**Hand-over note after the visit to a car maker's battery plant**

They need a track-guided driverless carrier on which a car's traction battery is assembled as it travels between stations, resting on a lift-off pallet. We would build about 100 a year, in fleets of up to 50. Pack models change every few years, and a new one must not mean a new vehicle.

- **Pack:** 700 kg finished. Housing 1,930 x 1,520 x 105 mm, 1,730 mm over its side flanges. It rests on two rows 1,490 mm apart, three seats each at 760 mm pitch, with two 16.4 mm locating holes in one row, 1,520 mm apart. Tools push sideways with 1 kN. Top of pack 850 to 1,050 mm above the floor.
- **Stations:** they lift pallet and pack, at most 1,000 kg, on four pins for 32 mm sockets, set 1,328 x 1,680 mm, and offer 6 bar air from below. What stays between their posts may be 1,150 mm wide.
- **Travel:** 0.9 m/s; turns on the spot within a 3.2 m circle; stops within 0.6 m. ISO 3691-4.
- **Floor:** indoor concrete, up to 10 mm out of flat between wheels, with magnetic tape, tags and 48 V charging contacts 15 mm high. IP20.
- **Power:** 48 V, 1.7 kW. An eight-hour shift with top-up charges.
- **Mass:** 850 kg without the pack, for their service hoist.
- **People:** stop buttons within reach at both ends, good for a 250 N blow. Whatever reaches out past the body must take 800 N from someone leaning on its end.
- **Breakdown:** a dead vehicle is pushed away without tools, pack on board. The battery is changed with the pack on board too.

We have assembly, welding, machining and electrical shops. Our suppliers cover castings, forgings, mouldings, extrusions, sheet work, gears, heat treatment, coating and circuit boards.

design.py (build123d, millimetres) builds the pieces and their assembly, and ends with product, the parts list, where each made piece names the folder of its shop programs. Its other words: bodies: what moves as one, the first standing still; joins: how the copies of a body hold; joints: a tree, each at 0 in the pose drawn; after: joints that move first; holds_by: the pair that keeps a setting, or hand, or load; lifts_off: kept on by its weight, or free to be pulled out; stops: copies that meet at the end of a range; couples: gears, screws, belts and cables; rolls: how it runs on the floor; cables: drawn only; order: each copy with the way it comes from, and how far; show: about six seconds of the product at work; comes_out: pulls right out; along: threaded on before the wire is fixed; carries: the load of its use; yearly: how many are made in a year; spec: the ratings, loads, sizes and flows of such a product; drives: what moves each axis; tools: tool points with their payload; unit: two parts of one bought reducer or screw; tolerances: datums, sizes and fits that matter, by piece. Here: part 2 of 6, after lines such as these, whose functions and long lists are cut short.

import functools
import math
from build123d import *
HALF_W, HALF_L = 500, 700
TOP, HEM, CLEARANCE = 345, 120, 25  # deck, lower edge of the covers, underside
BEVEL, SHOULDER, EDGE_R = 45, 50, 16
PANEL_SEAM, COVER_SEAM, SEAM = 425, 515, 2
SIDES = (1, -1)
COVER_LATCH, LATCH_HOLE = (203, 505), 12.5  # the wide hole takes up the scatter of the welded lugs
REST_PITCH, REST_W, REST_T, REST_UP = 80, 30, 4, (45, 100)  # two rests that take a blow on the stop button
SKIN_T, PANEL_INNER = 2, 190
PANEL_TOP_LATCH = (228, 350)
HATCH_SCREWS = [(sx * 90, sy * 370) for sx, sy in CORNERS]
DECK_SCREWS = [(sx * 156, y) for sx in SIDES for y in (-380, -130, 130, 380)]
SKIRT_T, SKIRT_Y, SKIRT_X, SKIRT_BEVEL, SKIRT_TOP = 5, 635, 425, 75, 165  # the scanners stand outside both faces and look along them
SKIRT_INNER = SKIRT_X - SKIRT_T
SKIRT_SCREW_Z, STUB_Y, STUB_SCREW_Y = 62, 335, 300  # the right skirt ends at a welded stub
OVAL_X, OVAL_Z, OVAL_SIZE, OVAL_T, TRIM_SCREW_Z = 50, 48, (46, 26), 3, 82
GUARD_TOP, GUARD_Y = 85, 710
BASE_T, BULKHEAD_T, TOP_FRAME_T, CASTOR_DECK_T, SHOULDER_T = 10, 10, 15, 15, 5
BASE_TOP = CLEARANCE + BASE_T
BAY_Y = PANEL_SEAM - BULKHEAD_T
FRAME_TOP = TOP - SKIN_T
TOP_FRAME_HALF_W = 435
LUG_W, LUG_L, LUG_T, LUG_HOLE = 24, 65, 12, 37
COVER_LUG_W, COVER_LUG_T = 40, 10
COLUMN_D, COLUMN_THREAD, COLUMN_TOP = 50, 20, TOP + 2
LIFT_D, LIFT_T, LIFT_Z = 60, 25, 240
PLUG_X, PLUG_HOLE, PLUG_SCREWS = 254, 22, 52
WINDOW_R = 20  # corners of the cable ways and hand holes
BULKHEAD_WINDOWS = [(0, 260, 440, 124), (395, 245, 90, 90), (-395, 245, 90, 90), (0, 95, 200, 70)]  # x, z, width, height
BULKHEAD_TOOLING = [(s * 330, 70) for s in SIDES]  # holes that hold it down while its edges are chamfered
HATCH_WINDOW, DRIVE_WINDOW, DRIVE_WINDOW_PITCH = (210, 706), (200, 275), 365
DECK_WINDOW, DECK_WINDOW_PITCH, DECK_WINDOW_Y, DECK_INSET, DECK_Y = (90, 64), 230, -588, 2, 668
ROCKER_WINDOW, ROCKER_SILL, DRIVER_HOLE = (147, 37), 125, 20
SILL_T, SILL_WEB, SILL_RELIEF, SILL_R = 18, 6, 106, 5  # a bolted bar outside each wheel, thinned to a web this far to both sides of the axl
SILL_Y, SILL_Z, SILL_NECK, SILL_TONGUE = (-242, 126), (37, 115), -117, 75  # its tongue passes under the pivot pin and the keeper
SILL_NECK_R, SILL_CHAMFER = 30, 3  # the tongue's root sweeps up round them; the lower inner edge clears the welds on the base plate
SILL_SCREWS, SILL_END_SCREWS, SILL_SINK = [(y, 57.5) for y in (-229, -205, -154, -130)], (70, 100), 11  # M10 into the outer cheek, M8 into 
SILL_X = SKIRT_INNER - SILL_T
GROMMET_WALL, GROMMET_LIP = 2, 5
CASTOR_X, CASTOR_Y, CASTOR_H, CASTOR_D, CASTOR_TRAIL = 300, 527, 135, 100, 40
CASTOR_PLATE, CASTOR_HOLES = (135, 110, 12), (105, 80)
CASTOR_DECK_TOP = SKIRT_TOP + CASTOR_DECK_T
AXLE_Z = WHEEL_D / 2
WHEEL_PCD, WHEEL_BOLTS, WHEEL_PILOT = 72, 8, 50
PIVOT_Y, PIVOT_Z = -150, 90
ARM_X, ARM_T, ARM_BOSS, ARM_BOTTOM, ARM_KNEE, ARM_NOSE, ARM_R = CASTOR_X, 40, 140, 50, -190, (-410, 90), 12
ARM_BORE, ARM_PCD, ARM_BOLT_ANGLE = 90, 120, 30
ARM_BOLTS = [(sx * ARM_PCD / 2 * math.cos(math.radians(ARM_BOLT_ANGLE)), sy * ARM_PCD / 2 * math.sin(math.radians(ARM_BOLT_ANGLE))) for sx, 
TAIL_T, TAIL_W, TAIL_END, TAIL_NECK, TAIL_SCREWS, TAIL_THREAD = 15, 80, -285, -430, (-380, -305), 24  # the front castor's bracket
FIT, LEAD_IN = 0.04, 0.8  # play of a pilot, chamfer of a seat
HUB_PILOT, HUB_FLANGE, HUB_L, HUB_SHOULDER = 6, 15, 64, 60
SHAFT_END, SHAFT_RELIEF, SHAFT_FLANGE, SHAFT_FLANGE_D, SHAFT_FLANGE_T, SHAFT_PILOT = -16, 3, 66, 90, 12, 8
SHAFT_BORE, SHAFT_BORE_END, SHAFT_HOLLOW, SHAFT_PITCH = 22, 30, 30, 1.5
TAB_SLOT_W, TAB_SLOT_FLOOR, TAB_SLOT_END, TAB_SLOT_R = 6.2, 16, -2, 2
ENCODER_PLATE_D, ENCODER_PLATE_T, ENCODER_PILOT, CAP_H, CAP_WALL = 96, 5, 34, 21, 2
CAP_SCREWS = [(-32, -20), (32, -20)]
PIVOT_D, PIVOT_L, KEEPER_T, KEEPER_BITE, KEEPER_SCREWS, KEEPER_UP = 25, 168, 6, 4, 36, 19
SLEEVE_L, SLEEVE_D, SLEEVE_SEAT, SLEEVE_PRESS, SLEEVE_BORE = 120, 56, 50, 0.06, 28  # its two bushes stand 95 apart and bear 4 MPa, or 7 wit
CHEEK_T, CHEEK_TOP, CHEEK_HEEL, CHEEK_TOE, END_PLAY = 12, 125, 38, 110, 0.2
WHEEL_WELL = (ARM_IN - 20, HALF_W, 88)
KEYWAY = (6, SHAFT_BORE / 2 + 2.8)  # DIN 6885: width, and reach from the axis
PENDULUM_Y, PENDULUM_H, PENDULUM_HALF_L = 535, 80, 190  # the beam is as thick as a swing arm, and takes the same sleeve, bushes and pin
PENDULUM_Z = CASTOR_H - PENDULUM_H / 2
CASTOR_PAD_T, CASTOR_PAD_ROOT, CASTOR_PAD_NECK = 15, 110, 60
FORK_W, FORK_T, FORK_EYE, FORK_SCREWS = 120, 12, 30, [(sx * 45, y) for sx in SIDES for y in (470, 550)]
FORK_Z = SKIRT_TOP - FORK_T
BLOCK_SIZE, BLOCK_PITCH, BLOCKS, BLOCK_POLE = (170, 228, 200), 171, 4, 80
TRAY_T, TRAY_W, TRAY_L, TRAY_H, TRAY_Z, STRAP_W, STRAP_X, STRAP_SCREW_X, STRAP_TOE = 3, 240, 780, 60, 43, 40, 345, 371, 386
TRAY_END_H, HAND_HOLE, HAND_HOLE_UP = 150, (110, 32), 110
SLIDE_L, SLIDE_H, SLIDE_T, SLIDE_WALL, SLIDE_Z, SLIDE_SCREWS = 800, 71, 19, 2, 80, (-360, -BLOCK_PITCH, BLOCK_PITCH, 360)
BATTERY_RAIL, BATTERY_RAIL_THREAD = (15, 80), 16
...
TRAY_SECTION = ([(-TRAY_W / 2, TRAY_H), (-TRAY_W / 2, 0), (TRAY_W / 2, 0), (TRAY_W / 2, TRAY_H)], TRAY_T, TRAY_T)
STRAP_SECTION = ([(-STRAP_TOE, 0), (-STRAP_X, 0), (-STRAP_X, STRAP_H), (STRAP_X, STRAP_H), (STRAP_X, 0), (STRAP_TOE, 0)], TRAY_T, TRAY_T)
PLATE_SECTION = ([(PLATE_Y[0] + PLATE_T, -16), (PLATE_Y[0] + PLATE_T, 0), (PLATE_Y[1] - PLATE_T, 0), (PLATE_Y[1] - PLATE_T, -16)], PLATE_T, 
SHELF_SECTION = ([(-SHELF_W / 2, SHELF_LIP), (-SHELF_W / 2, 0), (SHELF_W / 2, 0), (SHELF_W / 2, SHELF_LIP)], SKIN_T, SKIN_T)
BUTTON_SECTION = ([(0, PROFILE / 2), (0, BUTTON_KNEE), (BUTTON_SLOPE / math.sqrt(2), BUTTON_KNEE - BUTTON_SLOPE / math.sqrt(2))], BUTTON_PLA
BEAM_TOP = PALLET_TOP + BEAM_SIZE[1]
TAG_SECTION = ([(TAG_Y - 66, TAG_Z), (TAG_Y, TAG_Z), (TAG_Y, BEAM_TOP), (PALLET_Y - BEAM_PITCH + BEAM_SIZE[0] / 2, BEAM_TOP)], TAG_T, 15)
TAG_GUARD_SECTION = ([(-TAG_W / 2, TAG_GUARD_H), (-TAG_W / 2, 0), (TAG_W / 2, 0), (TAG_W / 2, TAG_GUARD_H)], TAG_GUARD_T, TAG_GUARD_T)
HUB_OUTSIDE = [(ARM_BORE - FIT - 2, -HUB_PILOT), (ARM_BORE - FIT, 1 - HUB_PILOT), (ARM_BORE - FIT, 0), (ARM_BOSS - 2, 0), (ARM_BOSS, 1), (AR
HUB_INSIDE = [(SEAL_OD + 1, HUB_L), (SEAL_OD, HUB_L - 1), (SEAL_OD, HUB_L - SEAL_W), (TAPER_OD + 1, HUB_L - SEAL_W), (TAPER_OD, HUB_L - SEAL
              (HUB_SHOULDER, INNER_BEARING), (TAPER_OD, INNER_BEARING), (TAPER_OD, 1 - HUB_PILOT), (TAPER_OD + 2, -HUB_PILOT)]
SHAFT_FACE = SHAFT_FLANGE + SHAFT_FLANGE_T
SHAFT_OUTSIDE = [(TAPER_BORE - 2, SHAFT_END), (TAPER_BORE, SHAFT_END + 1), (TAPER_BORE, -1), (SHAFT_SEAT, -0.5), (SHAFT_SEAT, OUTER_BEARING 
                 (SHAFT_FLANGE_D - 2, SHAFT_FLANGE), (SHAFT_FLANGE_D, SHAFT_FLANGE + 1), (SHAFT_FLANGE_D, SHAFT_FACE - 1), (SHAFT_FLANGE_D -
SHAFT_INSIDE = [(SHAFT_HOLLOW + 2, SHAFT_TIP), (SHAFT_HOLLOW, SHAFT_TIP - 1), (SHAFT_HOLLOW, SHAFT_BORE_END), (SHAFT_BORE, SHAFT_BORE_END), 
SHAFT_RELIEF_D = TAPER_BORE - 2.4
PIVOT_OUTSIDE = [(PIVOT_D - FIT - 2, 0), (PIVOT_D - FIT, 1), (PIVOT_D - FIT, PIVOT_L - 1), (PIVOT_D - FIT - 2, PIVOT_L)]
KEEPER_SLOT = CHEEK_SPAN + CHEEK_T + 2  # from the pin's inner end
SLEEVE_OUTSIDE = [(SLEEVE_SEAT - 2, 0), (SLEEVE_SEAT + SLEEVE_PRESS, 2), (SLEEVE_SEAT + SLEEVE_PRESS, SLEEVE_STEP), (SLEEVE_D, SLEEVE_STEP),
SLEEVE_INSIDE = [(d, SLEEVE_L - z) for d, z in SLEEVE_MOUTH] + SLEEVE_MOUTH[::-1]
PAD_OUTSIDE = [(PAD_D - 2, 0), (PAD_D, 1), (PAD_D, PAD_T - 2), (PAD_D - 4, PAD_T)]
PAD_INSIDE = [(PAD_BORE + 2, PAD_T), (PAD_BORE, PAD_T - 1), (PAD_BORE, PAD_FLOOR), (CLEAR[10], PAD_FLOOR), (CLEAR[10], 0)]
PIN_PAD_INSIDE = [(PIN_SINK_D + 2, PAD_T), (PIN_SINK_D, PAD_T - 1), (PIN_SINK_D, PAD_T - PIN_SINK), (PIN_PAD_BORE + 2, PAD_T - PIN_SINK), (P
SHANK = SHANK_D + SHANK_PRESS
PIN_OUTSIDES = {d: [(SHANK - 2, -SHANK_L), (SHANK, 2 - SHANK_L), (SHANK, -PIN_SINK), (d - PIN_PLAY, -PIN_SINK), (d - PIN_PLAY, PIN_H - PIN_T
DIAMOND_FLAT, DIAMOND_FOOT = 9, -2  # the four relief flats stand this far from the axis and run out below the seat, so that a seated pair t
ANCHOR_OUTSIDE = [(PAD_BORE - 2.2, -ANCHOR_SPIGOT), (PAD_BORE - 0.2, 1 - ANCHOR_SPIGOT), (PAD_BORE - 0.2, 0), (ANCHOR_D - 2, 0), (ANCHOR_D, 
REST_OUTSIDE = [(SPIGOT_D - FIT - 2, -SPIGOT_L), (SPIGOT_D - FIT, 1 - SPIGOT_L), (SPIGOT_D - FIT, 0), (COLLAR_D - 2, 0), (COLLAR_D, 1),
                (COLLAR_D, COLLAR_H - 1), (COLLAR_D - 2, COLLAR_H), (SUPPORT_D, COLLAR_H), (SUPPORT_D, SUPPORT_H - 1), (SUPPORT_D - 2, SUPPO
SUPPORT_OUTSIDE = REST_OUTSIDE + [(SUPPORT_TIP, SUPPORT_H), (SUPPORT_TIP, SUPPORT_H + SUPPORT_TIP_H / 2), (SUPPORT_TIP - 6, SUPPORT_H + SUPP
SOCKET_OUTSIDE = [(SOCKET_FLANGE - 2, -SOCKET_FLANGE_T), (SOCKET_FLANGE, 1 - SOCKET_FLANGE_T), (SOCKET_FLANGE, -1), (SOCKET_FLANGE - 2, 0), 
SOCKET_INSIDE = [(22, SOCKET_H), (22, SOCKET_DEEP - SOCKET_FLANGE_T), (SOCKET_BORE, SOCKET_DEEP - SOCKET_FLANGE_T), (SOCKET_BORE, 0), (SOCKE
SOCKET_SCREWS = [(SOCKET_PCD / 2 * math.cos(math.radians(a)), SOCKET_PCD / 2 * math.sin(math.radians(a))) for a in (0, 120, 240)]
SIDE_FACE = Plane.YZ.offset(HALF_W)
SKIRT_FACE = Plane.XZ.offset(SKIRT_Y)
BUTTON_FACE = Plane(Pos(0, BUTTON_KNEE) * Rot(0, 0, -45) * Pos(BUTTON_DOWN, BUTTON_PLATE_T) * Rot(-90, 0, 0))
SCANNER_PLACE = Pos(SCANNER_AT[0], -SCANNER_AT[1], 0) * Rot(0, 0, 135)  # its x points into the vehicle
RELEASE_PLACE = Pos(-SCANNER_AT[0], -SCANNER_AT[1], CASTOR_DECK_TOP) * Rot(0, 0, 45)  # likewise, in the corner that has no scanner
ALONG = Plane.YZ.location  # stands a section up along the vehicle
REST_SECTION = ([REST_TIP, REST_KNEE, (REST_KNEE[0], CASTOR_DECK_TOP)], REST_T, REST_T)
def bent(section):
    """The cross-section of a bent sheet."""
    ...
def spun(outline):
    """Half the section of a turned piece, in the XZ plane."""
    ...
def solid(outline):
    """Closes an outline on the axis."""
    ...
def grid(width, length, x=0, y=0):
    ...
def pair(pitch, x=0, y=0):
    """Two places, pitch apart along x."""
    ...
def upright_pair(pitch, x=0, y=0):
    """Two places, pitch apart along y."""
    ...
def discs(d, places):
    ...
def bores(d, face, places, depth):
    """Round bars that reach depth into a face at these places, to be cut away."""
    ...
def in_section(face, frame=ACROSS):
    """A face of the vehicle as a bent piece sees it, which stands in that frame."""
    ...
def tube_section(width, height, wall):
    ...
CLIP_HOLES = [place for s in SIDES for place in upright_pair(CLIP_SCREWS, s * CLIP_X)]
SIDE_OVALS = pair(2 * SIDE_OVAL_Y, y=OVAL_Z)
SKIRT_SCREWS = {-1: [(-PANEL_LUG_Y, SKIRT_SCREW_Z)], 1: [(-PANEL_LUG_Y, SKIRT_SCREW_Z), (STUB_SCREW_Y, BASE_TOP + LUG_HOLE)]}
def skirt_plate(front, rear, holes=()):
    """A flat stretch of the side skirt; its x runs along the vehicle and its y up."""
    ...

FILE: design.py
def make_switch_skirt():
    return skirt_plate(SEAM - BAY_Y, STUB_Y - SEAM, [(WIDE[8], SIDE_OVALS + SKIRT_SCREWS[1]), (KNOB_HOLE, [ISOLATOR_AT])])


def make_skirt_stub():
    return skirt_plate(STUB_Y, BAY_Y)


def make_oval_washer():
    with BuildPart() as washer:
        with BuildSketch():
            SlotOverall(*OVAL_SIZE)
            Circle(CLEAR[8] / 2, mode=CUT)
        extrude(amount=OVAL_T)
    return washer.part


# ---------------------------------------------------------------- welded chassis


def make_base_plate():
    inner, outer, half = WHEEL_WELL
    with BuildPart() as base:
        with BuildSketch():
            Rectangle(2 * SKIRT_INNER, 2 * BAY_Y)
            with Locations(*pair(inner + outer)):
                RectangleRounded(outer - inner, 2 * half, 12, mode=CUT)
            for y, window in ((COLLECTOR_Y, COLLECTOR_WINDOW), (READER_Y, READER_WINDOW)):
                with Locations((0, y)):
                    RectangleRounded(*window, 6, mode=CUT)
            add(discs(6, [*grid(*COLLECTOR_SCREWS, y=COLLECTOR_Y), *pair(READER_SCREWS, y=READER_Y)]) + discs(5, [EARTH_STRAP_AT]), mode=CUT)
        extrude(amount=BASE_T)
    return base.part


def make_bulkhead():
    side = HALF_W - SKIN_T - 1
    half = [(SKIRT_X, CLEARANCE), (SKIRT_X, HEM), (side, HEM), (side, TOP - SHOULDER - 3), (HALF_W - SHOULDER - 7, FRAME_TOP)]
    with BuildPart() as bulkhead:
        with BuildSketch():
            Polygon(*half, *[(-x, z) for x, z in half[::-1]], align=None)
            for x, z, width, height in BULKHEAD_WINDOWS:
                with Locations((x, z)):
                    RectangleRounded(width, height, WINDOW_R, mode=CUT)
            with Locations(*pair(2 * ARM_X, y=ROCKER_SILL)):
                RectangleRounded(*ROCKER_WINDOW, 5, align=(Align.CENTER, Align.MIN), mode=CUT)
            add(discs(5, [(x - BATTERY_PLUG_AT[0], BATTERY_PLUG_AT[1]) for x in BATTERY_PLUG_SCREWS]) + discs(CLEAR[5], BULKHEAD_TOOLING), mode=CUT)
        extrude(amount=BULKHEAD_T)
    return bulkhead.part


def make_top_frame():
    with BuildPart() as frame:
        with BuildSketch():
            Rectangle(2 * TOP_FRAME_HALF_W, 2 * BAY_Y)
            RectangleRounded(*HATCH_WINDOW, WINDOW_R, mode=CUT)
            with Locations(*grid(2 * ARM_X, DRIVE_WINDOW_PITCH)):
                RectangleRounded(*DRIVE_WINDOW, WINDOW_R, mode=CUT)
            add(discs(5, DECK_SCREWS + HATCH_SCREWS + CLIP_HOLES), mode=CUT)
            add(discs(8, grid(2 * PANEL_TOP_LATCH[0], 2 * PANEL_TOP_LATCH[1])), mode=CUT)
            add(discs(DRIVER_HOLE, pair(2 * ARM_X, y=TAIL_SCREWS[0])), mode=CUT)
        extrude(amount=TOP_FRAME_T)
    return frame.part


def make_end_skirt():
    with BuildPart() as skirt:
        extrude(bent(END_SKIRT_SECTION), SKIRT_TOP - CLEARANCE, dir=(0, 0, 1))
        add(bores(CLEAR[8], SKIRT_FACE, pair(2 * OVAL_X, y=OVAL_Z - CLEARANCE), SKIRT_T), mode=CUT)
        add(bores(CLEAR[6], SKIRT_FACE, pair(2 * OVAL_X, y=TRIM_SCREW_Z - CLEARANCE), SKIRT_T), mode=CUT)
    return skirt.part


SCANNER_FEET, RELEASE_FEET = ([tuple((corner * Pos(SCANNER_FOOT, s * SCANNER_SCREWS / 2)).position)[:2] for s in SIDES] for corner in (SCANNER_PLACE, RELEASE_PLACE))


def make_castor_deck():
    side = SKIRT_X - DECK_INSET
    half = [(side - SKIRT_BEVEL, -DECK_Y), (side, SKIRT_BEVEL - DECK_Y), (side, -PANEL_SEAM)]
    with BuildPart() as deck:
        with BuildSketch():
            Polygon(*half, *[(-x, y) for x, y in half[::-1]], align=None)
            with Locations(*pair(DECK_WINDOW_PITCH, y=DECK_WINDOW_Y)):
                RectangleRounded(*DECK_WINDOW, WINDOW_R, mode=CUT)
            add(discs(CLEAR[10], [(x, -y) for x, y in FORK_SCREWS]), mode=CUT)
            add(discs(6, SCANNER_FEET + RELEASE_FEET), mode=CUT)
            add(discs(5, [place for x in SWITCHGEAR_X.values() for place in upright_pair(SWITCHGEAR_SCREWS, x, -SWITCHGEAR_Y)]), mode=CUT)
        extrude(amount=CASTOR_DECK_T)
    return deck.part


def make_column():  # the four tops are faced in one setting after welding
    with BuildPart() as column:
        Cylinder(COLUMN_D / 2, COLUMN_TOP - CASTOR_DECK_TOP, align=DOWN)
        Cylinder(10 / 2, COLUMN_THREAD, align=DOWN, mode=CUT)
        add(tap_drill(10, COLUMN_THREAD), mode=CUT)
    return column.part


def make_pin_column():
    with BuildPart() as column:
        Cylinder(COLUMN_D / 2, COLUMN_TOP - CASTOR_DECK_TOP, align=DOWN)
        Cylinder(SHANK_D / 2, SHANK_HOLE, align=DOWN, mode=CUT)
        chamfer(rims(column, (SHANK_D, 0)), LEAD_IN)
    return column.part


def drilled_hole(d, depth):
    """A blind hole that runs down from z = 0, with the drill's point."""
    return Solid.revolve(spun([(0, 0), (d, 0), (d, -depth), (0, -depth - 0.3 * d)]), 360, Axis.Z)


def tap_drill(d, thread):
    """The core hole of a blind thread."""
    return drilled_hole(d - PITCH[d], thread + 2 * PITCH[d])


def shoulder(plug):
    deck = in_section(Plane.XY.offset(TOP))
    with BuildPart() as plate:
        extrude(bent(SHOULDER_SECTION), (COVER_SEAM - PANEL_SEAM) / 2, both=True)
        add(bores(COLUMN_D + 0.1, deck, [(POST_X, 0)], SHOULDER_T), mode=CUT)
        add(bores(LIFT_D + 0.1, in_section(SIDE_FACE), [(0, LIFT_Z)], SHOULDER_T), mode=CUT)
        if plug:
            add(bores(PLUG_HOLE, deck, [(PLUG_X, 0)], SHOULDER_T) + bores(4, deck, upright_pair(PLUG_SCREWS, PLUG_X), SHOULDER_T), mode=CUT)
    return plate.part


def make_front_shoulder():
    return shoulder(plug=False)


def make_rear_shoulder():
    return shoulder(plug=True)


def make_lifting_boss():
    with BuildPart() as boss:
        Cylinder(LIFT_D / 2, LIFT_T, align=DOWN)
        Cylinder(16 / 2, LIFT_T, align=DOWN, mode=CUT)  # M16 for a lifting eye
    return boss.part


def guard_wall(section):
    with BuildPart() as guard:
        extrude(bent(section), GUARD_TOP - SKIRT_T - CLEARANCE, dir=(0, 0, 1))
    return guard.part


def guard_top(section, *back):
    """The plate on a guard; back is its edge along the skirt."""
    line = section[0]
    with BuildPart() as lid:
        with BuildSketch() as plan:
            Polygon(*line, *back, align=None)
            fillet(plan.vertices().filter_by(lambda v: (round(v.X), round(v.Y)) in line[1:-1]), SKIRT_T + section[2])
        extrude(amount=SKIRT_T)
    return lid.part


def make_guard():
    return guard_wall(GUARD_SECTION)


def make_guard_lid():
    start, *_, end = GUARD_SECTION[0]
    return guard_top(GUARD_SECTION, (SKIRT_X, end[1]), *SKIRT_HALF[1::-1], (start[0], -SKIRT_Y))


def make_side_guard():
    return guard_wall(SIDE_GUARD_SECTION)


def make_side_guard_lid():
    start, *_, end = SIDE_GUARD_SECTION[0]
    corner = SKIRT_Y - SKIRT_BEVEL
    return guard_top(SIDE_GUARD_SECTION, (SKIRT_X + corner - end[1], end[1]), (SKIRT_X, corner), (SKIRT_X, start[1]))


def make_lug():
    with BuildPart() as lug:
        with BuildSketch() as plan:
            Rectangle(LUG_W, LUG_L, align=(Align.CENTER, Align.MIN))
            fillet(plan.vertices().group_by(Axis.Y)[-1], 6)
            add(discs(8, [(0, LUG_HOLE)]), mode=CUT)
        extrude(amount=LUG_T)
    return lug.part


def make_cover_lug():
    reach = COVER_LATCH[1] - PANEL_SEAM
    with BuildPart() as lug:
        with BuildSketch() as plan:
            Rectangle(COVER_LUG_W, reach + COVER_LUG_W / 2, align=(Align.CENTER, Align.MAX))
            fillet(plan.vertices().group_by(Axis.Y)[0], 10)
            add(discs(8, [(0, -reach)]), mode=CUT)
        extrude(amount=COVER_LUG_T)
    return lug.part


def make_cover_rest():
    with BuildPart() as rest:
        extrude(bent(REST_SECTION), REST_W / 2, both=True)
    return rest.part


BATTERY_RAIL_ENDS = [Location((x, 0, z - BASE_TOP - BATTERY_RAIL[1] / 2), (0, turn, 0)) for x, turn in ((0, -90), (2 * SILL_X, 90)) for z in SILL_END_SCREWS]


def make_battery_rail():  # its ends are tapped after welding, to the holes of the sills
    width, height = BATTERY_RAIL
    with BuildPart() as rail:
        Box(2 * SILL_X, width, height, align=(Align.MIN, Align.CENTER, Align.CENTER))
        add(bores(5, Plane.XZ.offset(width / 2), [(SILL_X + x, SLIDE_Z - BASE_TOP - height / 2) for x in SLIDE_SCREWS], width), mode=CUT)
        with Locations(*BATTERY_RAIL_ENDS):
            Cylinder(8 / 2, BATTERY_RAIL_THREAD, align=DOWN, mode=CUT)
            add(tap_drill(8, BATTERY_RAIL_THREAD), mode=CUT)
    return rail.part


def make_pillar():
    with BuildPart() as pillar:
        Cylinder(PILLAR_D / 2, PLATE_Z - BASE_TOP, align=DOWN)
        Cylinder(6 / 2, PILLAR_THREAD, align=DOWN, mode=CUT)
        add(tap_drill(6, PILLAR_THREAD), mode=CUT)
    return pillar.part


def make_pivot_cheek():  # a rib of the base plate, from the front bulkhead to the pivot
    heel = PIVOT_Y + CHEEK_HEEL
    with BuildPart() as cheek:
        with BuildSketch() as plan:
            Polygon((-BAY_Y, BASE_TOP), (heel, BASE_TOP), (heel, CHEEK_TOP), (PIVOT_Y - CHEEK_HEEL, CHEEK_TOP), (-BAY_Y, CHEEK_TOE), align=None)
            fillet(plan.vertices().group_by(Axis.Y)[-1], 10)
            add(discs(PIVOT_D, [(PIVOT_Y, PIVOT_Z)]) + discs(6, pair(KEEPER_SCREWS, PIVOT_Y, PIVOT_Z + KEEPER_UP)) + discs(10, SILL_SCREWS), mode=CUT)
            add(discs(ISOLATOR_D + 2, [ISOLATOR_AT]) + discs(5, grid(ISOLATOR_SCREWS, ISOLATOR_SCREWS, *ISOLATOR_AT)), mode=CUT)
        extrude(amount=CHEEK_T)
    return cheek.part


# ---------------------------------------------------------------- drives


def sill_plan():
    """The outline of a sill; its x runs along the vehicle and its y up."""
    (front, rear), (bottom, top) = SILL_Y, SILL_Z
    with BuildSketch() as plan:
        Polygon((front, bottom), (rear, bottom), (rear, top), (SILL_NECK, top), (SILL_NECK, SILL_TONGUE), (front, SILL_TONGUE), align=None)
        root = (SILL_NECK, SILL_TONGUE)
        fillet(plan.vertices().sort_by_distance(root)[1:], 6)
        fillet(plan.vertices().sort_by_distance(root)[0], SILL_NECK_R)
    return plan.sketch


def make_wheel_sill():  # carries the pivot's load across the wheel well to the battery rail; it is unbolted to change the wheel
    plan, outside = sill_plan(), Plane.XY.offset(SILL_T)
    with BuildPart() as sill:
        extrude(plan, SILL_T)
        with BuildSketch(Plane.XZ):
            RectangleRounded(2 * SILL_RELIEF, 2 * (SILL_T - SILL_WEB), SILL_R)
        extrude(amount=-SILL_Z[1], mode=CUT)
        split(bisect_by=Plane((0, SILL_Z[0], SILL_CHAMFER), z_dir=(0, 1, 1)))
        for d, places in SILL_HOLES.items():
            with Locations(outside), Locations(*places):
                CounterBoreHole(CLEAR[d] / 2, COUNTERBORE[d] / 2, SILL_SINK)
        add(bores(8, outside, SIDE_OVALS, SILL_T), mode=CUT)
    return sill.part


def make_left_wheel_sill():
    right = make_wheel_sill()
    with BuildPart() as sill:
        mirror(right, Plane.XY.offset(SILL_T / 2))
    return sill.part


ARM_SEATS = [((0, 0), ARM_BORE), ((PIVOT_Y, PIVOT_Z - AXLE_Z), SLEEVE_SEAT)]
TAIL_THREADS = [Location((y, CASTOR_H - AXLE_Z, ARM_T / 2), (-90, 0, 0)) for y in TAIL_SCREWS]


def make_swing_arm():
    boss, top, bottom, (nose, chin) = ARM_BOSS / 2, CASTOR_H - AXLE_Z, ARM_BOTTOM - AXLE_Z, ARM_NOSE
    upper, lower = ((-math.sqrt(boss**2 - up**2), up) for up in (top, bottom))
    with BuildPart() as arm:
        with BuildSketch() as plan:
            with BuildLine():
                Polyline(upper, (nose, top), (nose, chin - AXLE_Z), (ARM_KNEE, bottom), lower)
                ThreePointArc(lower, (boss, 0), upper)
            make_face()
            fillet(plan.vertices().filter_by(lambda v: v.X > nose + 1 or v.Y < top - 1), ARM_R)
        extrude(amount=ARM_T)
        for at, d in ARM_SEATS:
            with Locations(at):
                Cylinder(d / 2, ARM_T, align=UP, mode=CUT)
        chamfer(arm.edges().filter_by(GeomType.CIRCLE).filter_by(lambda e: e.is_closed), LEAD_IN)
        add(bores(10, Plane.XY.offset(ARM_T), ARM_BOLTS, ARM_T), mode=CUT)
        with Locations(*TAIL_THREADS):
            Cylinder(12 / 2, TAIL_THREAD, align=DOWN, mode=CUT)
            add(tap_drill(12, TAIL_THREAD), mode=CUT)
    return arm.part


def make_pivot_sleeve():  # its bushes are sized once it is pressed into the arm
    with BuildPart() as sleeve:
        revolve(spun(SLEEVE_OUTSIDE + SLEEVE_INSIDE), Axis.Z)
    return sleeve.part


def make_castor_bracket():
    width, length, _ = CASTOR_PLATE
    half = [(width / 2, -CASTOR_Y - length / 2), (width / 2, length / 2 - CASTOR_Y), (TAIL_W / 2, TAIL_NECK), (TAIL_W / 2, TAIL_END)]
    with BuildPart() as bracket:
        with BuildSketch() as plan:
            Polygon(*half, *[(-x, y) for x, y in half[::-1]], align=None)
            fillet(plan.vertices(), 10)
            add(discs(10, grid(*CASTOR_HOLES, y=-CASTOR_Y)) + discs(CLEAR[12], [(0, y) for y in TAIL_SCREWS]), mode=CUT)
        extrude(amount=TAIL_T)
    return bracket.part


def make_pendulum_beam():  # its seat is bored once the pads are welded on
    with BuildPart() as beam:
        Box(2 * PENDULUM_HALF_L, ARM_T, PENDULUM_H, align=(Align.MIN, Align.CENTER, Align.CENTER))
        add(bores(SLEEVE_SEAT, Plane.XZ.offset(ARM_T / 2), [(PENDULUM_HALF_L, 0)], ARM_T), mode=CUT)
        chamfer(beam.edges().filter_by(GeomType.CIRCLE), LEAD_IN)
    return beam.part


def make_castor_pad():  # reaches out from the beam over the circle that the castor sweeps
    with BuildPart() as pad:
        with BuildSketch() as plan:
            outer_front, inner_front, inner_rear, outer_rear = grid(*CASTOR_PLATE[:2], CASTOR_X, CASTOR_Y)
            Polygon(*upright_pair(CASTOR_PAD_NECK, CASTOR_PAD_ROOT, PENDULUM_Y), inner_front, outer_front, outer_rear, inner_rear, align=None)
            fillet(plan.vertices(), 10)
            add(discs(10, grid(*CASTOR_HOLES, CASTOR_X, CASTOR_Y)), mode=CUT)
        extrude(amount=CASTOR_PAD_T)
    return pad.part


def make_fork_plate():
    rear, front = FORK_Y[0], FORK_Y[1] - CHEEK_T
    with BuildPart() as plate:
        with BuildSketch():
            with Locations((0, (front + rear) / 2)):
                RectangleRounded(FORK_W, rear - front, 6)
            add(discs(10, FORK_SCREWS), mode=CUT)
        extrude(amount=FORK_T)
    return plate.part


def make_fork_cheek():  # the two are reamed in line after welding
    top, half = FORK_Z - PENDULUM_Z, FORK_W / 2 - 12
    with BuildPart() as cheek:
        with BuildSketch() as plan:
            Polygon((-FORK_EYE, -FORK_EYE), (FORK_EYE, -FORK_EYE), (half, top), (-half, top), align=None)
            fillet(plan.vertices().group_by(Axis.Y)[0], 20)
            add(discs(PIVOT_D, [(0, 0)]) + discs(6, pair(KEEPER_SCREWS, y=KEEPER_UP)), mode=CUT)
        extrude(amount=CHEEK_T)
    return cheek.part


def make_hub_housing():
    with BuildPart() as hub:
        revolve(spun(HUB_OUTSIDE + HUB_INSIDE), Axis.Z)
        add(bores(CLEAR[10], Plane.XY.offset(HUB_FLANGE), ARM_BOLTS, HUB_FLANGE), mode=CUT)
    return hub.part


WHEEL_HOLES = [(WHEEL_PCD / 2 * math.cos(2 * math.pi * k / WHEEL_BOLTS), WHEEL_PCD / 2 * math.sin(2 * math.pi * k / WHEEL_BOLTS)) for k in range(WHEEL_BOLTS)]


def make_wheel_shaft():
    with BuildPart() as shaft:
        revolve(spun(SHAFT_OUTSIDE + SHAFT_INSIDE), Axis.Z)
        revolve(spun([(SHAFT_RELIEF_D, -SHAFT_RELIEF), (TAPER_BORE + 1, -SHAFT_RELIEF), (TAPER_BORE + 1, 0), (SHAFT_RELIEF_D, 0)]), Axis.Z, mode=CUT)
        with Locations((0, 0, SHAFT_END)):
            Box(KEYWAY[1], KEYWAY[0], SHAFT_BORE_END - SHAFT_END, align=(Align.MIN, Align.CENTER, Align.MIN), mode=CUT)
        with BuildSketch(Plane.XY.offset(SHAFT_END)):  # for the tab washer
            with Locations((-TAB_SLOT_FLOOR, 0)):
                RectangleRounded(TAPER_BORE / 2, TAB_SLOT_W, TAB_SLOT_R, align=(Align.MAX, Align.CENTER))
        extrude(amount=TAB_SLOT_END - SHAFT_END, mode=CUT)
        add(bores(8, Plane.XY.offset(SHAFT_FACE), WHEEL_HOLES, SHAFT_FLANGE_T), mode=CUT)
    return shaft.part

def make_pivot_pin():
    with BuildPart() as pin:
        revolve(spun(solid(PIVOT_OUTSIDE)), Axis.Z)
        with Locations((0, PIVOT_D / 2 - KEEPER_BITE, KEEPER_SLOT)):
            Box(PIVOT_D, PIVOT_D, KEEPER_T + 0.4, align=(Align.CENTER, Align.MIN, Align.MIN), mode=CUT)
        fillet(pin.edges().filter_by(Axis.X), 0.5)
    return pin.part


def make_keeper():
    with BuildPart() as keeper:
        with BuildSketch():
            RectangleRounded(KEEPER_SCREWS + 22, 2 * (KEEPER_UP - PIVOT_D / 2 + KEEPER_BITE) - 1, 3)
            add(discs(CLEAR[6], pair(KEEPER_SCREWS)), mode=CUT)
        extrude(amount=KEEPER_T)
    return keeper.part


def make_encoder_plate():
    with BuildPart() as plate:
        with BuildSketch():
            Circle(ENCODER_PLATE_D / 2)
            Circle(ENCODER_PILOT / 2, mode=CUT)
            add(discs(CLEAR[4], BRAKE_BOLTS) + discs(3, HEAD_SCREWS) + discs(4, CAP_SCREWS), mode=CUT)
        extrude(amount=ENCODER_PLATE_T)
    return plate.part


def make_encoder_cap():
    with BuildPart() as cap:
        Cylinder(ENCODER_PLATE_D / 2, CAP_H, align=UP)
        fillet(cap.edges().group_by(Axis.Z)[-1], 2)
        Cylinder(ENCODER_PLATE_D / 2 - CAP_WALL, CAP_H - CAP_WALL, align=UP, mode=CUT)
        with Locations(*CAP_SCREWS):
            Cylinder(5, CAP_H - 1, align=UP)
        add(bores(CLEAR[4], Plane.XY.offset(CAP_H), CAP_SCREWS, CAP_H), mode=CUT)
        with Locations((0, ENCODER_PLATE_D / 2, 0)):
            Box(10, 12, 10, align=UP, mode=CUT)  # the reader's cable leaves here
    return cap.part


# ---------------------------------------------------------------- carriers of battery, controls and sensors


def make_battery_tray():
    with BuildPart() as tray:
        extrude(bent(TRAY_SECTION), TRAY_L / 2, both=True)
        add(bores(CLINCH[5][1], in_section(Plane.XY.offset(TRAY_T), ALONG), pair(2 * STRAP_SCREW_X), TRAY_T), mode=CUT)
        add(bores(CLINCH[5][1], in_section(Plane.XZ.offset(TRAY_W / 2), ALONG), [(x, SLIDE_Z - TRAY_Z) for x in SLIDE_SCREWS], TRAY_W), mode=CUT)
    return tray.part


def make_tray_end():
    with BuildPart() as end:
        with BuildSketch():
            RectangleRounded(TRAY_W, TRAY_END_H, 2 * TRAY_T, align=(Align.CENTER, Align.MIN))
            with Locations((0, HAND_HOLE_UP)):
                SlotOverall(*HAND_HOLE, mode=CUT)
        extrude(amount=TRAY_T)
    return end.part


def make_battery_strap():
    with BuildPart() as strap:
        extrude(bent(STRAP_SECTION), STRAP_W / 2, both=True)
        with BuildSketch(in_section(Plane.XY)):
            with Locations(*pair(2 * STRAP_SCREW_X)):
                SlotOverall(STRAP_SLOT, CLEAR[5])
        extrude(amount=TRAY_T, mode=CUT)
    return strap.part


RAIL_HOLES = [(x, RAIL_Y) for x in RAIL_SCREWS] + [(x, DUCT_Y) for x in DUCT_SCREWS]
AMPLIFIER_HOLES = [place for s in SIDES for place in upright_pair(AMPLIFIER_SCREWS, s * AMPLIFIER_X, AMPLIFIER_Y)]
STANDOFFS = [(x, y + BOARD_Y) for x, y in BOARD_HOLES]


def make_electrical_plate():
    top = in_section(Plane.XY.offset(PLATE_T), ALONG)
    with BuildPart() as plate:
        extrude(bent(PLATE_SECTION), PLATE_HALF_W, both=True)
        for d, places in ((WIDE[6], PILLARS), (CLINCH[4][1], RAIL_HOLES + AMPLIFIER_HOLES), (STANDOFF_D, STANDOFFS)):
            add(bores(d, top, places, PLATE_T), mode=CUT)
    return plate.part


def make_output_board():
    with BuildPart() as board:
        with BuildSketch():
            Rectangle(*BOARD_SIZE)
            add(discs(3.2, BOARD_HOLES), mode=CUT)
        extrude(amount=BOARD_T)
    return board.part


def make_scanner_bracket():
    with BuildPart() as bracket:
        extrude(bent(SCANNER_BRACKET_SECTION), SCANNER_SCREWS / 2 + 12, both=True)
        add(bores(CLEAR[6], in_section(Plane.XY.offset(BRACKET_T)), upright_pair(SCANNER_SCREWS, SCANNER_FOOT), BRACKET_T), mode=CUT)
        add(bores(CLEAR[5], in_section(Plane.YZ.offset(SCANNER_BACK + BRACKET_T)), pair(SCANNER_SCREWS, y=SCANNER_SCREW_Z - CASTOR_DECK_TOP), BRACKET_T), mode=CUT)
    return bracket.part


def make_release_bracket():
    with BuildPart() as bracket:
        with BuildSketch():
            with Locations((-20, 0)):
                RectangleRounded(SCANNER_FOOT + 32, SCANNER_SCREWS + 24, 10, align=(Align.MIN, Align.CENTER))
            add(discs(RELEASE_D + 0.5, [(0, 0)]) + discs(CLEAR[6], upright_pair(SCANNER_SCREWS, SCANNER_FOOT)), mode=CUT)
        extrude(amount=BRACKET_T)
    return bracket.part


def make_tape_plate():
    with BuildPart() as plate:
        with BuildSketch():
            with Locations((0, CLEARANCE)):
                RectangleRounded(2 * TAPE_SCREW_X + 30, TRIM_SCREW_Z + 14 - CLEARANCE, 5, align=(Align.CENTER, Align.MIN))
            add(discs(8, pair(2 * OVAL_X, y=OVAL_Z)) + discs(6, pair(2 * OVAL_X, y=TRIM_SCREW_Z)) + discs(4, pair(2 * TAPE_SCREW_X, y=TAPE_SENSOR_Z)), mode=CUT)
        extrude(amount=TAPE_PLATE_T)
    return plate.part


# ---------------------------------------------------------------- seats


def rims(part, *circles):
    """The round edges of a turned piece at these (diameter, z)."""
    return part.edges().filter_by(GeomType.CIRCLE).filter_by(lambda e: any(abs(2 * e.radius - d) + abs(e.arc_center.Z - z) < 0.01 for d, z in circles))


def make_seat_pad():
    with BuildPart() as pad:
        revolve(spun(PAD_OUTSIDE + PAD_INSIDE), Axis.Z)
        fillet(rims(pad, PAD_INSIDE[2]), ROOT_R)
    return pad.part


def make_pin_pad():
    with BuildPart() as pad:
        revolve(spun(PAD_OUTSIDE + PIN_PAD_INSIDE), Axis.Z)
        fillet(rims(pad, PIN_PAD_INSIDE[2]), ROOT_R)
    return pad.part


REST_BLOCK_FACE = Plane((0, -REST_BLOCK_W / 2, PAD_T / 2), x_dir=(1, 0, 0), z_dir=(0, -1, 0))


def make_rest_block():
    with BuildPart() as block:
        Box(REST_BLOCK_W, REST_BLOCK_W, PAD_T, align=UP)
        with Locations((0, 0, PAD_T)):
            CounterBoreHole(CLEAR[10] / 2, PAD_BORE / 2, PAD_T - PAD_FLOOR)
        fillet(rims(block, (PAD_BORE, PAD_FLOOR)), 1)
        with Locations(REST_BLOCK_FACE), Locations(*pair(REST_BLOCK_HOLES)):
            add(drilled_hole(*REST_BLOCK_HOLE), mode=CUT)
    return block.part


def make_anchor_stud():  # 800 N on the long arm of a frame without its pallet pull at the front one with 200 N
    low, high = ANCHOR_GROOVE_Z
    with BuildPart() as stud:
        revolve(spun([*ANCHOR_OUTSIDE, (CLEAR[10], ANCHOR_H), (CLEAR[10], -ANCHOR_SPIGOT)]), Axis.Z)
        revolve(spun([(ANCHOR_NECK, low), (ANCHOR_D, low), (ANCHOR_D, high), (ANCHOR_NECK, high)]), Axis.Z, mode=CUT)
    return stud.part


def pointed_pin(d):
    with BuildPart() as pin:
        revolve(spun(solid(PIN_OUTSIDES[d])), Axis.Z)
        fillet(rims(pin, (SHANK, -PIN_SINK)), ROOT_R)
    return pin.part


def make_round_pin():
    return pointed_pin(PIN_D)


def diamond(flat):
    """The rhombus that is left of a diamond pin: it bears along x and is free along y."""
    with BuildSketch() as plan:
        Polygon((2 * flat, 0), (0, flat / math.cos(math.radians(30))), (-2 * flat, 0), (0, -flat / math.cos(math.radians(30))), align=None)
    return plan.sketch


def make_diamond_pin():
    rhombus, blank = diamond(DIAMOND_FLAT), pointed_pin(DIAMOND_D)
    with BuildPart() as relief:
        with BuildSketch(Plane.XY.offset(DIAMOND_FOOT)):
            Circle(PIN_D)
            add(rhombus, mode=CUT)
        extrude(amount=PIN_H)
        fillet(relief.edges().filter_by(GeomType.LINE).group_by(Axis.Z)[0], 1)
    with BuildPart() as pin:
        add(blank)
        add(relief.part, mode=CUT)
    return pin.part


# ---------------------------------------------------------------- carrier frame


def tube(length, width=TUBE, height=TUBE, wall=TUBE_WALL, mitres=(0, 0), holes=()):
    """A sawn tube along x; holes are (diameter, face, places) through one wall."""
    section = tube_section(width, height, wall)
    with BuildPart() as piece:
        extrude(section, length + width, both=True)
        for x, way, mitre in zip((0, length), (1, -1), mitres):
            split(bisect_by=Plane((x, 0, 0), z_dir=(way, -way * math.tan(math.radians(mitre)), 0)))
        for d, face, places in holes:
            add(bores(d, face, places, wall + 1), mode=CUT)
    return piece.part


def underside(height):
    return Plane((0, 0, -height / 2), x_dir=(1, 0, 0), z_dir=(0, 0, -1))


def make_post():
    return tube(POST_L, holes=[(CLEAR[10], Plane.XY.offset(TUBE / 2), [(POST_SCREW_Z - FOOT_Z - FOOT_T, 0)])])  # two pass a locking screw, the others vent into the low rails


def make_post_boss():  # tapped after the feet are faced, at its height above them
    with BuildPart() as boss:
        Cylinder(POST_BOSS_D / 2, POST_BOSS_L, align=UP)
        Cylinder(10 / 2, POST_BOSS_L, align=UP, mode=CUT)
    return boss.part


def make_corner_post():
    return tube(CORNER_POST_L)


def make_side_rail():
    return tube(SIDE_RAIL_L, holes=[(VENT_HOLE, underside(TUBE), [(SIDE_RAIL_L / 2, 0)])])


def make_long_diagonal():
    return tube(2 * DIAGONAL_HALF, mitres=(DIAGONAL, DIAGONAL), holes=[(4, underside(TUBE), pair(COUPLER_SCREWS, DIAGONAL_HALF)), (VENT_HOLE, underside(TUBE), [(DIAGONAL_HALF, 0)])])


def make_half_diagonal():
    return tube(DIAGONAL_HALF - DIAGONAL_GAP, mitres=(HALF_DIAGONAL_MITRE, -DIAGONAL), holes=[(VENT_HOLE, underside(TUBE), [(DIAGONAL_HALF / 3, 0)])])


def make_tie_bar():
    return tube(TIE_L, *TIE_SIZE, SMALL_WALL, holes=[(4, Plane.XZ.offset(TIE_SIZE[0] / 2), pair(JUNCTION_SCREWS, TIE_L / 2 - JUNCTION_X) + pair(JUNCTION_SCREWS, TIE_L / 2 + JUNCTION_X))])


def make_low_rail():
    return tube(LOW_RAIL_L, LOW_RAIL, LOW_RAIL, SMALL_WALL, holes=[(4, Plane.XY.offset(LOW_RAIL / 2), [(LOW_RAIL_L / 2 + y, 0) for y in SHELF_SCREWS])])


def square_plate(width, radius, hole, thickness, mouth=None):
    """mouth: the height at which the hole has a lead-in."""
    with BuildPart() as plate:
        with BuildSketch():
            RectangleRounded(width, width, radius)
            Circle(hole / 2, mode=CUT)
        extrude(amount=thickness)
        if mouth is not None:
            chamfer(rims(plate, (hole, mouth)), LEAD_IN)
    return plate.part


def make_foot_plate():  # feet and corner plates are faced and bored after welding
    return square_plate(FOOT_W, 10, DIAMOND_D, FOOT_T, 0)


def make_locating_foot():
    return square_plate(FOOT_W, 10, PIN_D, FOOT_T, 0)


def make_rest_foot():
    return square_plate(FOOT_W, 10, ANCHOR_HOLE, FOOT_T, 0)


def make_post_cap():
    return square_plate(TUBE, 2 * TUBE_WALL, 14, POST_CAP_T)


def make_corner_plate():
    return square_plate(CORNER_PLATE_W, 5, 10, CORNER_PLATE_T)


def make_pin_plate():
    return square_plate(CORNER_PLATE_W, 5, SHANK_D, CORNER_PLATE_T, CORNER_PLATE_T)


def make_arm_stay():
    with BuildPart() as stay:
        Box(2 * STAY_L, STAY_T, TUBE, align=(Align.MIN, Align.CENTER, Align.CENTER))
        split(bisect_by=Plane((STAY_L, 0, 0), z_dir=(-1, -math.tan(math.radians(DIAGONAL)), 0)))
    return stay.part


def make_gusset():
    with BuildPart() as gusset:
        with BuildSketch() as plan:
            Polygon((0, 0), (0, -GUSSET_DROP), (GUSSET_TOE, -GUSSET_DROP), (GUSSET_KNEE[0], -GUSSET_KNEE[1]), (GUSSET_REACH, -GUSSET_TOE), (GUSSET_REACH, 0), align=None)
            fillet(plan.vertices().filter_by(lambda v: abs(v.X - GUSSET_KNEE[0]) < 0.01), GUSSET_R)
        extrude(amount=GUSSET_T)
    return gusset.part


def make_end_bar():
    with BuildPart() as bar:
        with BuildSketch():
            Rectangle(2 * RAIL_INNER, TUBE)
            with GridLocations(END_BAR_PITCH, 0, END_BAR_HOLES, 1):
                Circle(END_BAR_HOLE / 2, mode=CUT)
        extrude(amount=END_BAR_T)
    return bar.part


def make_shelf():
    with BuildPart() as shelf:
        extrude(bent(SHELF_SECTION), SHELF_L / 2, both=True)
        add(bores(CLEAR[4], in_section(Plane.XY.offset(SKIN_T)), [(0, y) for y in SHELF_SCREWS], SKIN_T), mode=CUT)
    return shelf.part


def arm_profile():
    """Slotted aluminium profile, two cells wide."""
    with BuildSketch() as slot:
        Polygon(*[(-x, y) for x, y in PROFILE_SLOT], *PROFILE_SLOT[::-1], align=None)
    with BuildSketch() as profile:
        RectangleRounded(2 * PROFILE, PROFILE, 3)
        for turn, places in ((0, pair(PROFILE, y=PROFILE / 2)), (180, pair(PROFILE, y=-PROFILE / 2)), (-90, [(PROFILE, 0)]), (90, [(-PROFILE, 0)])):
            with Locations(*places):
                add(slot.sketch, rotation=turn, mode=CUT)
        RectangleRounded(*PROFILE_CELL, 3, mode=CUT)
        add(discs(PROFILE_CORE, pair(PROFILE)), mode=CUT)
    return profile.sketch


def button_arm(length):
    profile = arm_profile()
    with BuildPart() as arm:
        extrude(profile, length)
        for end in (Plane.XY.offset(length), underside(0)):
            add(bores(10, end, pair(PROFILE), PROFILE_THREAD), mode=CUT)
    return arm.part


def make_short_arm():
    return button_arm(SHORT_ARM)


def make_long_arm():
    return button_arm(LONG_ARM)


def button_bracket(seats):
    with BuildPart() as bracket:
        extrude(bent(BUTTON_SECTION), PROFILE + max(seats), both=True)
        add(bores(CLEAR[10], Plane.YZ.offset(BUTTON_PLATE_T), upright_pair(PROFILE) + upright_pair(3 * PROFILE) * (len(seats) > 1), BUTTON_PLATE_T), mode=CUT)
        add(bores(CLEAR[4], BUTTON_FACE, [place for seat in seats for place in upright_pair(BUTTON_SCREWS, y=seat)], BUTTON_PLATE_T), mode=CUT)
    return bracket.part


def make_button_bracket():
    return button_bracket([0])


def make_start_bracket():  # its end is rounded to the button
    square = button_bracket([0])
    with BuildPart() as bracket:
        add(square)
        with BuildSketch(BUTTON_FACE):
            with Locations((BUTTON_SLOPE - BUTTON_DOWN - PROFILE, 0)):
                Rectangle(2 * PROFILE, 3 * PROFILE, align=(Align.MIN, Align.CENTER))
                Circle(PROFILE, mode=CUT)
        extrude(amount=-BUTTON_PLATE_T, mode=CUT)
    return bracket.part


def make_twin_bar():  # backs the wide bracket beyond the arm's end
    with BuildPart() as bar:
        with BuildSketch():
            RectangleRounded(2 * PROFILE + TWIN_PITCH, PROFILE, 3)
            add(discs(CLEAR[10], pair(PROFILE)) + discs(10, pair(3 * PROFILE)), mode=CUT)
        extrude(amount=TWIN_BAR_T)
    return bar.part


def make_twin_bracket():
    return button_bracket([-TWIN_PITCH / 2, TWIN_PITCH / 2])


# ---------------------------------------------------------------- pallet; its pieces are measured from PALLET_Y

BUSH_PLACES = {PIN_D: (CORNER_X, -CORNER_Y - PALLET_Y), DIAMOND_D: (CORNER_X, CORNER_Y - PALLET_Y)}
PALLET_SEATS = [(at, PALLET_BUSHES[d][0] - SEAT_UNDER) for d, at in BUSH_PLACES.items()]
SOCKET_PLACES = upright_pair(2 * SOCKET_Y, SOCKET_X)
PALLET_SEATS += [(at, SOCKET_D + FIT) for at in SOCKET_PLACES]
CLOCK_HOLE = (SUPPORT_X, SUPPORT_PITCH + CLOCK_AT)
COUPLING_HOLES = pair(COUPLING_SCREWS, *COUPLING_AT)
CLAMP_HOLES = [place for y in CLAMP_Y for place in upright_pair(CLAMP_SCREWS, CLAMP_X, y - PALLET_Y)]
SOCKET_HOLES = [(x + dx, y + dy) for x, y in SOCKET_PLACES for dx, dy in SOCKET_SCREWS]
SHOE_HOLES = [(x, s * y) for s in SIDES for x, y in SHOE_SCREWS]
NOSE_BAR_HOLES = [(NOSE_BAR_AT[0], NOSE_BAR_AT[1] + y) for y in NOSE_BAR_SCREWS]


def make_pallet_plate():
    half = [(PALLET_WING, WING_HALF_L), (PALLET_OUTER, WING_HALF_L + WING_RAMP), (PALLET_OUTER, PALLET_HALF_L - PALLET_BEVEL), (PALLET_NOSE, PALLET_HALF_L), (PALLET_INNER, PALLET_HALF_L)]
    with BuildPart() as plate:
        with BuildSketch() as plan:
            Polygon(*half, *[(x, -y) for x, y in half[::-1]], align=None)
            fillet(plan.vertices(), 10)
            with Locations(*upright_pair(BEAM_PITCH, LIGHTENING_X)):
                RectangleRounded(*LIGHTENING, 30, mode=CUT)  # lightening
            for at, d in PALLET_SEATS:
                add(discs(d, [at]), mode=CUT)
            add(discs(10, [(x, y) for x in BEAM_SCREWS for y in BEAM_ROWS]) + discs(BEAM_DOWEL[0], [(x, y) for x in BEAM_DOWELS for y in BEAM_ROWS]), mode=CUT)
            add(discs(8, [(RIB_X, y) for y in RIB_SCREWS] + [(FENCE_X, y) for y in FENCE_SCREWS] + NOSE_BAR_HOLES + SOCKET_HOLES + SHOE_HOLES + COUPLING_HOLES), mode=CUT)
            add(discs(SPIGOT_D, [(SUPPORT_X, y) for y in SUPPORT_ROWS]) + discs(CLOCK_DOWEL[0], [CLOCK_HOLE]) + discs(CLEAR[8], CLAMP_HOLES), mode=CUT)
        extrude(amount=PALLET_T)
    return plate.part


def drilled_bar(size, half_length, d, screws):
    """A sawn bar along x with upright screw holes."""
    with BuildPart() as bar:
        Box(2 * half_length, *size, align=(Align.MIN, Align.CENTER, Align.CENTER))
        add(bores(CLEAR[d], Plane.XY.offset(size[1] / 2), [(half_length + x, 0) for x in screws], size[1]), mode=CUT)
    return bar.part


BEAM_HOLES = [s * x for s in SIDES for x in BEAM_SCREWS]
FRONT_BEAM_THREADS = [(6, Location((BEAM_HALF_L + x, 0, BEAM_SIZE[1] / 2))) for x, _ in pair(TAG_SCREWS, TAG_X)] + [(5, Location((BEAM_HALF_L + x, 0, -BEAM_SIZE[1] / 2), (180, 0, 0))) for x in TRUNK_SCREWS]
FRONT_BEAM_THREADS += [(6, Location((BEAM_HALF_L + x, -BEAM_SIZE[0] / 2, 0), (90, 0, 0))) for x in BEAM_FACE_SCREWS]


def make_cross_beam():
    bar = drilled_bar(BEAM_SIZE, BEAM_HALF_L, 10, BEAM_HOLES)
    with BuildPart() as beam:
        add(bar)
        add(bores(BEAM_DOWEL[0], Plane.XY.offset(BEAM_SIZE[1] / 2), [(BEAM_HALF_L + s * x, 0) for s in SIDES for x in BEAM_DOWELS], BEAM_SIZE[1]), mode=CUT)
    return beam.part


def make_front_beam():
    bar = make_cross_beam()
    with BuildPart() as beam:
        add(bar)
        for d, place in FRONT_BEAM_THREADS:
            with Locations(place):
                Cylinder(d / 2, BEAM_THREAD, align=DOWN, mode=CUT)
                add(tap_drill(d, BEAM_THREAD), mode=CUT)
    return beam.part


def make_pallet_rib():
    return drilled_bar(RIB_SIZE, RIB_HALF_L, 8, RIB_SCREWS)


def make_pallet_fence():
    return drilled_bar(FENCE_SIZE, FENCE_HALF_L, 8, FENCE_SCREWS)


def make_nose_bar():
    return drilled_bar(NOSE_BAR_SIZE, NOSE_BAR_HALF_L, 8, NOSE_BAR_SCREWS)


def support(outline):
    with BuildPart() as pin:
        revolve(spun(solid(outline)), Axis.Z)
        with Locations(Location((0, 0, -SPIGOT_L), (180, 0, 0))):
            Cylinder(12 / 2, SUPPORT_THREAD, align=DOWN, mode=CUT)
            add(tap_drill(12, SUPPORT_THREAD), mode=CUT)
    return pin.part


def make_support_rest():
    return support(REST_OUTSIDE)


def make_support_pin():
    return support(SUPPORT_OUTSIDE)


def make_support_diamond():
    rhombus, blank = diamond(SUPPORT_FLAT), make_support_pin()
    with BuildPart() as pin:
        add(blank)
        with BuildSketch(Plane.XY.offset(SUPPORT_H)):
            Circle(SUPPORT_TIP)
            add(rhombus, mode=CUT)
        extrude(amount=SUPPORT_TIP_H, mode=CUT)
        with Locations(Location((0, CLOCK_AT, 0), (180, 0, 0))):
            add(drilled_hole(CLOCK_DOWEL[0] + 0.1, CLOCK_DEEP), mode=CUT)
    return pin.part


def make_station_socket():
    with BuildPart() as socket:
        revolve(spun(SOCKET_OUTSIDE + SOCKET_INSIDE), Axis.Z)
        add(bores(CLEAR[8], Plane.XY, SOCKET_SCREWS, SOCKET_FLANGE_T), mode=CUT)
    return socket.part


SHOE_TIP = Location((SHOE_OUTLINE[4][0], SHOE_EYE[1] + SHOE_EYE_D, SHOE_T / 2), (0, 90, 0))  # a screw in the tab's end, whose head a station's switch feels


def make_docking_shoe():
    with BuildPart() as shoe:
        with BuildSketch() as plan:
            Polygon(*SHOE_OUTLINE, align=None)
            fillet(plan.vertices(), 6)
            add(discs(CLEAR[8], SHOE_SCREWS) + discs(SHOE_EYE_D, [SHOE_EYE]), mode=CUT)
        extrude(amount=SHOE_T)
        with Locations(SHOE_TIP):
            Cylinder(6 / 2, SHOE_THREAD, align=DOWN, mode=CUT)
            add(tap_drill(6, SHOE_THREAD), mode=CUT)
    return shoe.part


def make_tag_bracket():
    with BuildPart() as bracket:
        extrude(bent(TAG_SECTION), TAG_W / 2, both=True)
        add(bores(CLEAR[6], in_section(Plane.XY.offset(BEAM_TOP + TAG_T), ALONG), pair(TAG_SCREWS, y=PALLET_Y - BEAM_PITCH), TAG_T), mode=CUT)
        add(bores(CLEAR[5], in_section(Plane.XY.offset(TAG_Z + TAG_T), ALONG), pair(TAG_SCREWS, y=TAG_PLACE[1]), TAG_T), mode=CUT)
    return bracket.part


def make_tag_guard():  # its cheeks keep knocks off the tag
    with BuildPart() as guard:
        extrude(bent(TAG_GUARD_SECTION), TAG_GUARD_L / 2, both=True)
        add(bores(CLEAR[5], in_section(Plane.XY.offset(TAG_GUARD_T)), pair(TAG_SCREWS), TAG_GUARD_T), mode=CUT)
    return guard.part


# ---------------------------------------------------------------- bought: fasteners


def headed_screw(d, length, head, crown):
    across, high, key = head
    with BuildPart() as screw:
        Cylinder(across / 2, high, align=UP)
        chamfer(screw.edges().group_by(Axis.Z)[-1], crown)
        Cylinder(d / 2, length, align=DOWN)
        chamfer(screw.edges().group_by(Axis.Z)[0], 0.1 * d)
        with BuildSketch(Plane.XY.offset(high)):
            RegularPolygon(key / 2, 6, major_radius=False)
        extrude(amount=-0.55 * high, mode=CUT)
    return screw.part


@functools.cache
def make_cap_screw(d, length):
    return headed_screw(d, length, CAP_HEAD[d], 0.09 * d)


@functools.cache
def make_button_screw(d, length):
    return headed_screw(d, length, BUTTON_HEAD[d], 0.6 * BUTTON_HEAD[d][1])


def make_set_screw(d, length):
    with BuildPart() as screw:
        Cylinder(d / 2, length, align=DOWN)
        chamfer(screw.edges().group_by(Axis.Z)[0], 0.1 * d)
        with BuildSketch():
            RegularPolygon(d / 4, 6, major_radius=False)
        extrude(amount=-0.4 * length, mode=CUT)
    return screw.part


def make_nut(d, flats, high):
    with BuildPart() as nut:
        with BuildSketch():
            RegularPolygon(flats / 2, 6, major_radius=False)
            Circle(d / 2, mode=CUT)
        extrude(amount=high)
    return nut.part


def make_locking_nut():
    plain = make_nut(4, 7, 3.2)
    with BuildPart() as nut:
        add(plain)
        Cylinder(3.3, 5, align=UP)
        Cylinder(4 / 2, 5, align=UP, mode=CUT)
    return nut.part


def make_dowel(d, length):
    with BuildPart() as dowel:
        Cylinder(d / 2, length, align=UP)
        chamfer(dowel.edges().filter_by(GeomType.CIRCLE), 0.1 * d)
    return dowel.part


def make_clinch_nut(d):
    body, shank = CLINCH[d]
    with BuildPart() as nut:
        Cylinder(body / 2, CLINCH_H, align=UP)
        Cylinder(shank / 2, CLINCH_SHANK_L, align=DOWN)
        Cylinder(d / 2, 3 * CLINCH_H, mode=CUT)
    return nut.part


def make_washer(bore, outside, thickness):
    with BuildPart() as washer:
        Cylinder(outside / 2, thickness, align=UP)
        Cylinder(bore / 2, thickness, align=UP, mode=CUT)
    return washer.part


def make_latch(wing):
    with BuildPart() as latch:
        Cylinder(15, 5, align=UP)
        fillet(latch.edges().group_by(Axis.Z)[-1], 2.5)
        Cylinder(8 / 2, LATCH_SHANK, align=DOWN)
        with BuildSketch(Plane.XY.offset(3)):
            SlotOverall(*((44, 9) if wing else (16, 3)), rotation=90)
        extrude(amount=11, mode=Mode.ADD if wing else CUT)
    return latch.part


def make_key(width, length):
    """DIN 6885 A; it lies along z, and stands on x = 0."""
    with BuildPart() as key:
        with BuildSketch(Plane.YZ):
            SlotOverall(length, width, rotation=90)
        extrude(amount=width)
    return key.part


def make_battery_pad():  # as sold, before it is squeezed
    with BuildPart() as strip:
        Box(BLOCKS * BLOCK_SIZE[0], STRAP_W, FOAM_T, align=UP)
    return strip.part


def make_edge_grommet():
    width, height = BULKHEAD_WINDOWS[0][2:]
    with BuildPart() as grommet:
        with BuildSketch(Plane.XY.offset(-GROMMET_WALL)):
            RectangleRounded(width + 2 * GROMMET_LIP, height + 2 * GROMMET_LIP, WINDOW_R + GROMMET_LIP)
            RectangleRounded(width - 2 * GROMMET_WALL, height - 2 * GROMMET_WALL, WINDOW_R - GROMMET_WALL, mode=CUT)
        extrude(amount=BULKHEAD_T + 2 * GROMMET_WALL)
        with BuildSketch():
            Rectangle(2 * width, 2 * height)
            RectangleRounded(width, height, WINDOW_R, mode=CUT)
        extrude(amount=BULKHEAD_T, mode=CUT)
    return grommet.part

# ---------------------------------------------------------------- bought: drive parts


def make_taper_cup():
    slope = math.tan(math.radians(TAPER_ANGLE))
    with BuildPart() as ring:
        Cylinder(TAPER_OD / 2, TAPER_CUP, align=UP)
        fillet(ring.edges().group_by(Axis.Z)[0], TAPER_R)
        Cone(0.05 - TAPER_APEX * slope, 0.05 + (TAPER_CUP - TAPER_APEX) * slope, TAPER_CUP, align=UP, mode=CUT)
    return ring.part


def make_taper_cone():
    half = math.radians(TAPER_ANGLE - TAPER_LEAN)
    slope = math.tan(math.radians(TAPER_LEAN) - half)
    long, low, high = 0.68 * TAPER_T, 0.13 * TAPER_T, 0.81 * TAPER_T
    d_low, d_high = 2 * (low - TAPER_APEX) * slope + 0.1, 2 * (high - TAPER_APEX) * slope + 0.1
    rib_low, rib_high = d_low + 0.24 * TAPER_ROLLER, d_high + 0.7 * TAPER_ROLLER
    with BuildPart() as ring:
        revolve(spun([(TAPER_BORE, 0), (rib_low, 0), (rib_low, low), (d_low, low), (d_high, high), (rib_high, high), (rib_high, TAPER_T), (TAPER_BORE + 2 * TAPER_R, TAPER_T), (TAPER_BORE, TAPER_T - TAPER_R)]), Axis.Z)
        with Locations(*[Rot(0, 0, 360 * k / TAPER_ROLLERS) * Pos(0, 0, TAPER_APEX) * Rot(0, TAPER_LEAN, 0) * Pos(0, 0, TAPER_REACH) for k in range(TAPER_ROLLERS)]):
            Cone((TAPER_REACH - long / 2) * math.tan(half), (TAPER_REACH + long / 2) * math.tan(half), long)
    return ring.part


def make_shaft_seal():
    with BuildPart() as seal:
        revolve(spun([(SEAL_D, 0.3), (SEAL_D + 3, 0), (SEAL_OD - 1.5, 0), (SEAL_OD + SEAL_PRESS, 0.8), (SEAL_OD + SEAL_PRESS, SEAL_W - 0.8), (SEAL_OD - 1.5, SEAL_W), (SEAL_OD - 5.5, SEAL_W), (SEAL_OD - 6, 2.2),
                      (SEAL_D + 5, 2.2), (SEAL_D + 6, SEAL_W - 0.4), (SEAL_D + 3.6, SEAL_W - 0.4), (SEAL_D, 5.8), (SEAL_D + 3, 2), (SEAL_D, 0.8)]), Axis.Z)
    return seal.part


def make_shaft_cap():
    rim = SHAFT_HOLLOW + SEAL_PRESS
    with BuildPart() as cap:
        revolve(spun([(0, 0), (rim, 0), (rim, 1 - SEAL_W), (rim - 1.5, -SEAL_W), (rim - 5, -SEAL_W), (rim - 5, -2), (0, -2)]), Axis.Z)
    return cap.part
